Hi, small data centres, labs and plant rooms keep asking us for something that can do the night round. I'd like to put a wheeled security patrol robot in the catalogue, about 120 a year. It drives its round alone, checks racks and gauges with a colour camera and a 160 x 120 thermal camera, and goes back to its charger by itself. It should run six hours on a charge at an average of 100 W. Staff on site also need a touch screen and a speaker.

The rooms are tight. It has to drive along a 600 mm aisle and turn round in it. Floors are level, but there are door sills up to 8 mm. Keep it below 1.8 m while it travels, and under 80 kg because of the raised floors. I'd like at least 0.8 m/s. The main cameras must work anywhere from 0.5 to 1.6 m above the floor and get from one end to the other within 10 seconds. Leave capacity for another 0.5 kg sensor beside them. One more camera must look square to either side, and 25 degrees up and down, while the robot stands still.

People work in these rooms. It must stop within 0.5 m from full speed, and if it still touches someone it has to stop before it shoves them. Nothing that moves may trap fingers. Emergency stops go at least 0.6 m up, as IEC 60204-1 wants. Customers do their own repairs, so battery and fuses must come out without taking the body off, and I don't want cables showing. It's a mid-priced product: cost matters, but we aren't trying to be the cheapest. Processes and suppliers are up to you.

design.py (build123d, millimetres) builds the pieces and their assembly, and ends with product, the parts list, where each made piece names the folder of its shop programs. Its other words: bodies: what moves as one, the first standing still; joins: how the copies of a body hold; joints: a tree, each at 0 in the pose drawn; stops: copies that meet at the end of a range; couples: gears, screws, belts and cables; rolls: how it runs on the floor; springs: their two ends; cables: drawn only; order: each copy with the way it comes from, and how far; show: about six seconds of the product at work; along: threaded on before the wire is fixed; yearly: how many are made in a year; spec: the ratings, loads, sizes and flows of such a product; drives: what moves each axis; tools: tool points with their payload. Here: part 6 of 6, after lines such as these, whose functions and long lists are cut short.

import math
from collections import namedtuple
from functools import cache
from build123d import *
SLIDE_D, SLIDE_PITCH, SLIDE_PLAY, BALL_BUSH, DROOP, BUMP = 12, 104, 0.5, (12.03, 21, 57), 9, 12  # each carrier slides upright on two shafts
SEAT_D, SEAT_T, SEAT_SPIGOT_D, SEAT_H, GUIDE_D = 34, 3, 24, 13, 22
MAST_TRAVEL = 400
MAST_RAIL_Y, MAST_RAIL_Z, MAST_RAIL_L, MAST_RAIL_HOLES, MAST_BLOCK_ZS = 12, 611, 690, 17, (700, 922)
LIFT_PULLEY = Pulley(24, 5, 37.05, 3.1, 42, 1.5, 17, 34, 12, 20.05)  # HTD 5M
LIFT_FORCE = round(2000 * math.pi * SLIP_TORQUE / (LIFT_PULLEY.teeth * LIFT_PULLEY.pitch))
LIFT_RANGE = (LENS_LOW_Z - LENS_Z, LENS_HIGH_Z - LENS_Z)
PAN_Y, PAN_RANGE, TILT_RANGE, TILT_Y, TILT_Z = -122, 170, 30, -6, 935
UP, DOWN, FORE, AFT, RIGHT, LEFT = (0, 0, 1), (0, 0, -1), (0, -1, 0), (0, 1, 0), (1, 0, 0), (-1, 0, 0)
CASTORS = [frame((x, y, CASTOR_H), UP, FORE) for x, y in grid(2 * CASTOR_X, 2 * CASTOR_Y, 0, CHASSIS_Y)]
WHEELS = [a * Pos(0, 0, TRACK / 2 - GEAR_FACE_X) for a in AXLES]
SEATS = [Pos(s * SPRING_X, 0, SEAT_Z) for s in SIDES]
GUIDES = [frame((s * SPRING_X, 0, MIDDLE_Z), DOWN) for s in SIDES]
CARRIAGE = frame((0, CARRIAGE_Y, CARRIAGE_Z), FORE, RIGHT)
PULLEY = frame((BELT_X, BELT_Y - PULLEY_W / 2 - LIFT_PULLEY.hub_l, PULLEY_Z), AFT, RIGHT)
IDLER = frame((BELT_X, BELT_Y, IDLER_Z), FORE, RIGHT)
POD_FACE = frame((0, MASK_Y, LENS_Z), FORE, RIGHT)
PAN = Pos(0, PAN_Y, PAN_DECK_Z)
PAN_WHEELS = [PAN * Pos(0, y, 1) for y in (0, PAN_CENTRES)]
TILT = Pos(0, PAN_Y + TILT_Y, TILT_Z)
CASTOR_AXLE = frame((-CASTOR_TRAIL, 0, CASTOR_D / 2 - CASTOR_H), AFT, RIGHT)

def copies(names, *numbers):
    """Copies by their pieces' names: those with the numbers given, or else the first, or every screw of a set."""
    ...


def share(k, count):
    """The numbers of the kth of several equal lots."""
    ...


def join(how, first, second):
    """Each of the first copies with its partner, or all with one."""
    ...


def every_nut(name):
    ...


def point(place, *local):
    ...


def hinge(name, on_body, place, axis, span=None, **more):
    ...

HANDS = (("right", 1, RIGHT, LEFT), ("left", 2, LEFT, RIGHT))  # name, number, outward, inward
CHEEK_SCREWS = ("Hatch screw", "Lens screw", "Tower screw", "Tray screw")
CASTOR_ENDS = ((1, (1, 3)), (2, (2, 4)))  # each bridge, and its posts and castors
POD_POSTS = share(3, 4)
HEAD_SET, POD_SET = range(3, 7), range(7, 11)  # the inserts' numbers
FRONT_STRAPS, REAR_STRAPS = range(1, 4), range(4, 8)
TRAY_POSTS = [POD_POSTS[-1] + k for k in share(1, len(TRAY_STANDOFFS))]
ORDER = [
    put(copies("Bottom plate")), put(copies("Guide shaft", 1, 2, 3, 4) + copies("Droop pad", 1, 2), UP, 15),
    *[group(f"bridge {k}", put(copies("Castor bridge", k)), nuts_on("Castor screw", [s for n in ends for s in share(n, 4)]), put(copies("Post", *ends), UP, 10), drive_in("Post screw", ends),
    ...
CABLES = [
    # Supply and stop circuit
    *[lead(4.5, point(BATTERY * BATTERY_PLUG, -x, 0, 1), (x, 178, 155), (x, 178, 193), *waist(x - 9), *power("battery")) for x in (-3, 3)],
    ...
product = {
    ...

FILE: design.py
    "bodies": {
        "base": copies("Bottom plate"),
        **{f"{hand} carrier": copies("Wheel carrier, Wheel motor, Bearing housing, Bearing spacer, Spring seat, Seat screw", k) + copies("Ball bush, Wheel bearing outer", *share(k, 2)) + copies("Hub screw", *share(k, 4)) for hand, k, _, _ in HANDS},
        **{f"{hand} wheel": copies("Axle, Wheel motor shaft, Key, Axle circlip, Wheel centre, Tyre", k) + copies("Wheel bearing inner", *share(k, 2)) + copies("Wheel screw", *share(k, 4)) for hand, k, _, _ in HANDS},
        **{f"castor {k}": copies("Castor fork", k) for k in share(1, 4)},
        **{f"castor wheel {k}": copies("Castor wheel", k) for k in share(1, 4)},
        "mast": copies("Spine, Mast cylinder rod, Rod pin, Rod pin clip, Mast shoe, Mast safety edge, Mast cap, Right mast sleeve, Left mast sleeve, Mast back, Centre strip, Lift rail, Motor plate, Lift motor, Idler fork, Idler pin, Idler sleeve, Lift belt, Chain bracket, Head shell, Head cap, Head window, Light window, Head camera, Head light")
        + copies("Mast rail, Brush strip, Pile seal, Stop block, Lift buffer, Limit sensor, Idler bearing inner, Idler spacer, Tension nut, Chain arm", 1, 2) + copies("Chain end", 2) + copies("Mast chain end", 3, 4) + copies("Insert", *HEAD_SET) + every_nut("Back screw")
        + copies("Mast rail screw, Lift rail screw, Shoe screw, Mast cap screw, Stop block screw, Strip screw, Sleeve front screw, Sleeve foot screw, Sleeve screw, Back screw, Motor plate screw, Lift motor screw, Tension screw, Limit switch screw, Chain arm screw, Moving end screw, Chain bracket screw, Chain anchor screw, Head screw, Head camera screw, Head cap screw"),
        "lift": copies("Carriage, Belt clamp, Clamp plate, Chain end, Pod frame, Pod grommet, Sensor grommet, Encoder grommet, Pod shell, Pod band, Camera glass, Thermal window, Lamp glass, Pod board, Camera plate, Main camera, Thermal camera, Fill lamp, Video encoder, Pan deck, Pan motor, Pan stop post, Pan belt")
        + copies("Lift block, Glide pad, Pan bearing outer, Roof nut", 1, 2) + copies("Insert", *POD_SET) + copies("Standoff", *POD_POSTS)
        + copies("Carriage screw, Clamp screw, Belt screw, Chain link screw, Pod screw, Pan deck screw, Pan motor screw, Camera plate screw, Camera screw, Pod shell screw, Roof screw, Pod board screw"),
        "lift pulley": copies("Lift pulley, Slip hub, Lift motor shaft, Lift set screw") + copies("Key", 3),
        "idler": copies("Idler pulley") + copies("Idler bearing outer", 1, 2),
        "pan": copies("Pan spindle, Pan circlip, Pan pulley, Pan set screw, Pan stop pin, Tilt yoke, Tilt motor, Turret hood, Yoke screw, Tilt motor screw, Hood screw") + copies("Pan bearing inner", 1, 2),
        "pan pinion": copies("Pan pinion, Pan motor shaft, Pinion set screw"),
        "tilt": copies("Camera drum, Tilt motor shaft, Turret camera"),
    },
    "joins": [
        *join("press", copies("Wheel bearing inner", 1, 2, 3, 4), copies("Axle", 1, 2)),
        *join("glue", copies("Tyre", 1, 2), copies("Wheel centre", 1, 2)),
        *join("press", copies("Guide shaft", 1, 2, 3, 4), copies("Bottom plate")),
        *join("glue", copies("Ball bush", 1, 2, 3, 4), copies("Wheel carrier", 1, 2)),
        *join("glue", copies("Droop pad", 1, 2), copies("Bottom plate")),
        *join("glue", copies("Cover plug", 1, 2), copies("Middle plate")),
        *join("snap", copies("Axle circlip", 1, 2), copies("Axle", 1, 2)),
        *join("glue", copies("Visor, Top cover, Safety edge, Lower safety edge") + copies("Front light, Sonar", 1, 2), copies("Skirt")),
        *join("glue", copies("Rear top cover") + copies("Rear light, Corner safety edge", 1, 2) + copies("Sonar", 3, 4), copies("Rear skirt")),
        *join("glue", copies("Battery cushion", 1, 2, 3), copies("Battery chock, Middle plate, Middle plate")),
        *join("glue", copies("Safety edge, Lower safety edge, Front sonar") + copies("Bumper stud", 1, 2), copies("Bumper")),
        *join("glue", copies("Dock receiver, Rear safety edge"), copies("Battery door")),
        *[pair for hand in ("Right", "Left") for pair in join("glue", copies("Grille") + copies("Seam strap", *FRONT_STRAPS), copies(f"{hand} front body"))],
        *[pair for hand in ("Right", "Left") for pair in join("glue", copies("Seam strap", *REAR_STRAPS), copies(f"{hand} rear body"))],
        *join("glue", copies("Antenna", 1, 2, 3, 4), copies("Right rear body, Left rear body")),
        *join("glue", copies("Microphone array"), copies("Cowl")),
        *[pair for k, ends in CASTOR_ENDS for n in ends for pair in join("press", copies("Castor nut", *share(n, 4)), copies("Castor bridge", k))],
        *[pair for name in CHEEK_SCREWS for pair in join("press", every_nut(name), copies("Right cheek, Left cheek"))],
        *join("press", every_nut("Recess screw"), copies("Right shoulder bracket, Left shoulder bracket")),
        *join("press", every_nut("Controller screw") + every_nut("Unit screw"), copies("Tray")),
        *join("press", every_nut("Roof screw"), copies("Camera plate")),
        *join("press", copies("Standoff", *share(1, 12)), copies("Right cheek, Left cheek, Pod frame")),
        *join("press", copies("Standoff", *TRAY_POSTS), copies("Tray")),
        *join("press", copies("Insert", *share(1, 10)), copies("Cowl, Head cap, Head cap, Pod shell, Pod shell")),
        *join("press", copies("Foot dowel", 1, 2) + copies("Deck grommet", 1, 2, 3), copies("Deck")),
        *join("press", every_nut("Back screw"), copies("Mast back")),
        *join("glue", copies("Glide pad", 1, 2, 3, 4), copies("Carriage, Column")),
        *join("glue", copies("Mast safety edge"), copies("Mast shoe")),
        *join("snap", copies("Rod pin clip"), copies("Rod pin")),
        *join("glue", copies("Brush strip", 1, 2), copies("Right mast sleeve, Left mast sleeve")),
        *join("glue", copies("Pile seal", 1, 2), copies("Centre strip")),
        *join("glue", copies("Slit seal", 1, 2, 3, 4), copies("Column, Column, Right tower panel, Left tower panel")),
        *join("press", copies("Idler pin"), copies("Idler fork")),
        *join("press", copies("Idler bearing outer", 1, 2), copies("Idler pulley")),
        *join("glue", copies("Head window, Light window, Head light"), copies("Head shell")),
        *join("glue", copies("Pod band"), copies("Pod shell")),
        *join("glue", copies("Video encoder"), copies("Camera plate")),
        *join("glue", copies("Camera glass, Thermal window, Lamp glass"), copies("Pod band")),
        *join("glue", copies("Pan bearing outer", 1, 2), copies("Pan deck")),
        *join("press", copies("Pan stop post"), copies("Pan deck")),
        *join("press", copies("Pod grommet, Sensor grommet, Encoder grommet"), copies("Pod frame, Pod frame, Camera plate")),
        *join("press", copies("Pan bearing inner", 1, 2) + copies("Pan stop pin"), copies("Pan spindle")),
        *join("snap", copies("Pan circlip"), copies("Pan spindle")),
        *join("glue", copies("Camera drum"), copies("Tilt motor shaft")),
        *join("glue", copies("Turret camera"), copies("Camera drum")),
    ],
    "joints": [
        *[{"name": f"{hand} carrier", "type": "slide", "on": "base", "moves": f"{hand} carrier", "at": point(SEATS[k - 1]), "axis": list(UP), "range": [-DROOP, BUMP]} for hand, k, _, _ in HANDS],
        *[hinge(f"{hand} wheel", f"{hand} carrier", WHEELS[k - 1], RIGHT) for hand, k, _, _ in HANDS],
        *[hinge(f"castor {k}", "base", p, UP) for k, p in enumerate(CASTORS, 1)],
        *[hinge(f"castor wheel {k}", f"castor {k}", p * CASTOR_AXLE, RIGHT) for k, p in enumerate(CASTORS, 1)],
        {"name": "mast", "type": "slide", "on": "base", "moves": "mast", "at": [0, MAST_RAIL_Y, MAST_BLOCK_ZS[1]], "axis": list(UP), "range": [0, MAST_TRAVEL]},
        {"name": "lift", "type": "slide", "on": "mast", "moves": "lift", "at": point(CARRIAGE), "axis": list(UP), "range": list(LIFT_RANGE)},
        hinge("lift pulley", "mast", PULLEY, AFT),
        hinge("idler", "mast", IDLER, AFT),
        hinge("pan", "lift", PAN, UP, PAN_RANGE),
        hinge("pan pinion", "lift", PAN_WHEELS[1], UP),
        hinge("tilt", "pan", TILT, RIGHT, TILT_RANGE),
    ],
    "stops": [
        # A carrier sinks to its lower stop only over a dip, or when the robot is lifted
        *[{"joint": f"{hand} carrier", "at": -DROOP, "between": copies("Wheel carrier, Droop pad", k)} for hand, k, _, _ in HANDS],
        *[{"joint": f"{hand} carrier", "at": BUMP, "between": copies("Spring seat, Wheel buffer", k)} for hand, k, _, _ in HANDS],
    ],
    "springs": [{"copy": f"Wheel spring-{k}", "from": [f"{hand} carrier", point(SEATS[k - 1], 0, 0, SEAT_T)], "to": ["base", point(GUIDES[k - 1], 0, 0, SEAT_T)]} for hand, k, _, _ in HANDS],
    "couples": [
        {"follows": "lift pulley", "drive": "lift", "ratio": 360 / (LIFT_PULLEY.teeth * LIFT_PULLEY.pitch), "between": ["Lift pulley-1", "Belt clamp-1"], "belt": "Lift belt-1"},
        {"follows": "idler", "drive": "lift pulley", "between": ["Idler pulley-1", "Lift pulley-1"], "belt": "Lift belt-1"},
        {"follows": "pan pinion", "drive": "pan", "between": ["Pan pinion-1", "Pan pulley-1"], "belt": "Pan belt-1"},
    ],
    "drives": [
        *[{"joint": f"{hand} wheel", "by": copies("Wheel motor, Wheel motor shaft", k), "rated": 4, "peak": 10, "speed": 612, "brake": True} for hand, k, _, _ in HANDS],
        {"joint": "mast", "by": copies("Mast cylinder, Mast cylinder rod"), "rated": 350, "peak": 700, "speed": 100, "brake": True},
        {"joint": "lift", "by": copies("Lift motor, Lift motor shaft"), "rated": LIFT_FORCE, "peak": LIFT_FORCE, "speed": 300, "brake": True},  # all that the slip hub passes on
        {"joint": "pan", "by": copies("Pan motor, Pan motor shaft"), "rated": 0.5, "peak": 0.7, "speed": 60, "brake": False},
        {"joint": "tilt", "by": copies("Tilt motor, Tilt motor shaft"), "rated": 0.15, "peak": 0.3, "speed": 30, "brake": False},
    ],
    "tools": [{"on": "Main camera-1", "at": point(POD_FACE), "payload_kg": 0.5}],
    # With its castors turned inward it stays on all wheels to 7 degrees with the mast down, as it travels, and to 5 fully raised; it overturns only past 14 and 10.
    "rolls": {"along": list(FORE), "wheels": [*[[f"{hand} wheel", f"Tyre-{k}"] for hand, k, _, _ in HANDS], *[[f"castor wheel {k}", f"Castor wheel-{k}"] for k in share(1, 4)]]},
    "cables": CABLES,
    "order": ORDER,
    "show": [
        {"move": {"roll": 400, "lift": -300}, "seconds": 1.5},
        {"move": {"lift": 520, "mast": 380}, "seconds": 2},
        {"light": True, "move": {"pan": 120, "tilt": 25}, "seconds": 1},
        {"move": {"pan": -120, "tilt": -25}, "seconds": 1.2},
        {"move": {"pan": 0, "tilt": 0, "lift": 0, "mast": 0}, "seconds": 1.5},
    ],
    "spec": {"size": [420, 427, 1631], "grams": 68000, "volts": 25.6, "watts": 100, "run_hours": 6},
}
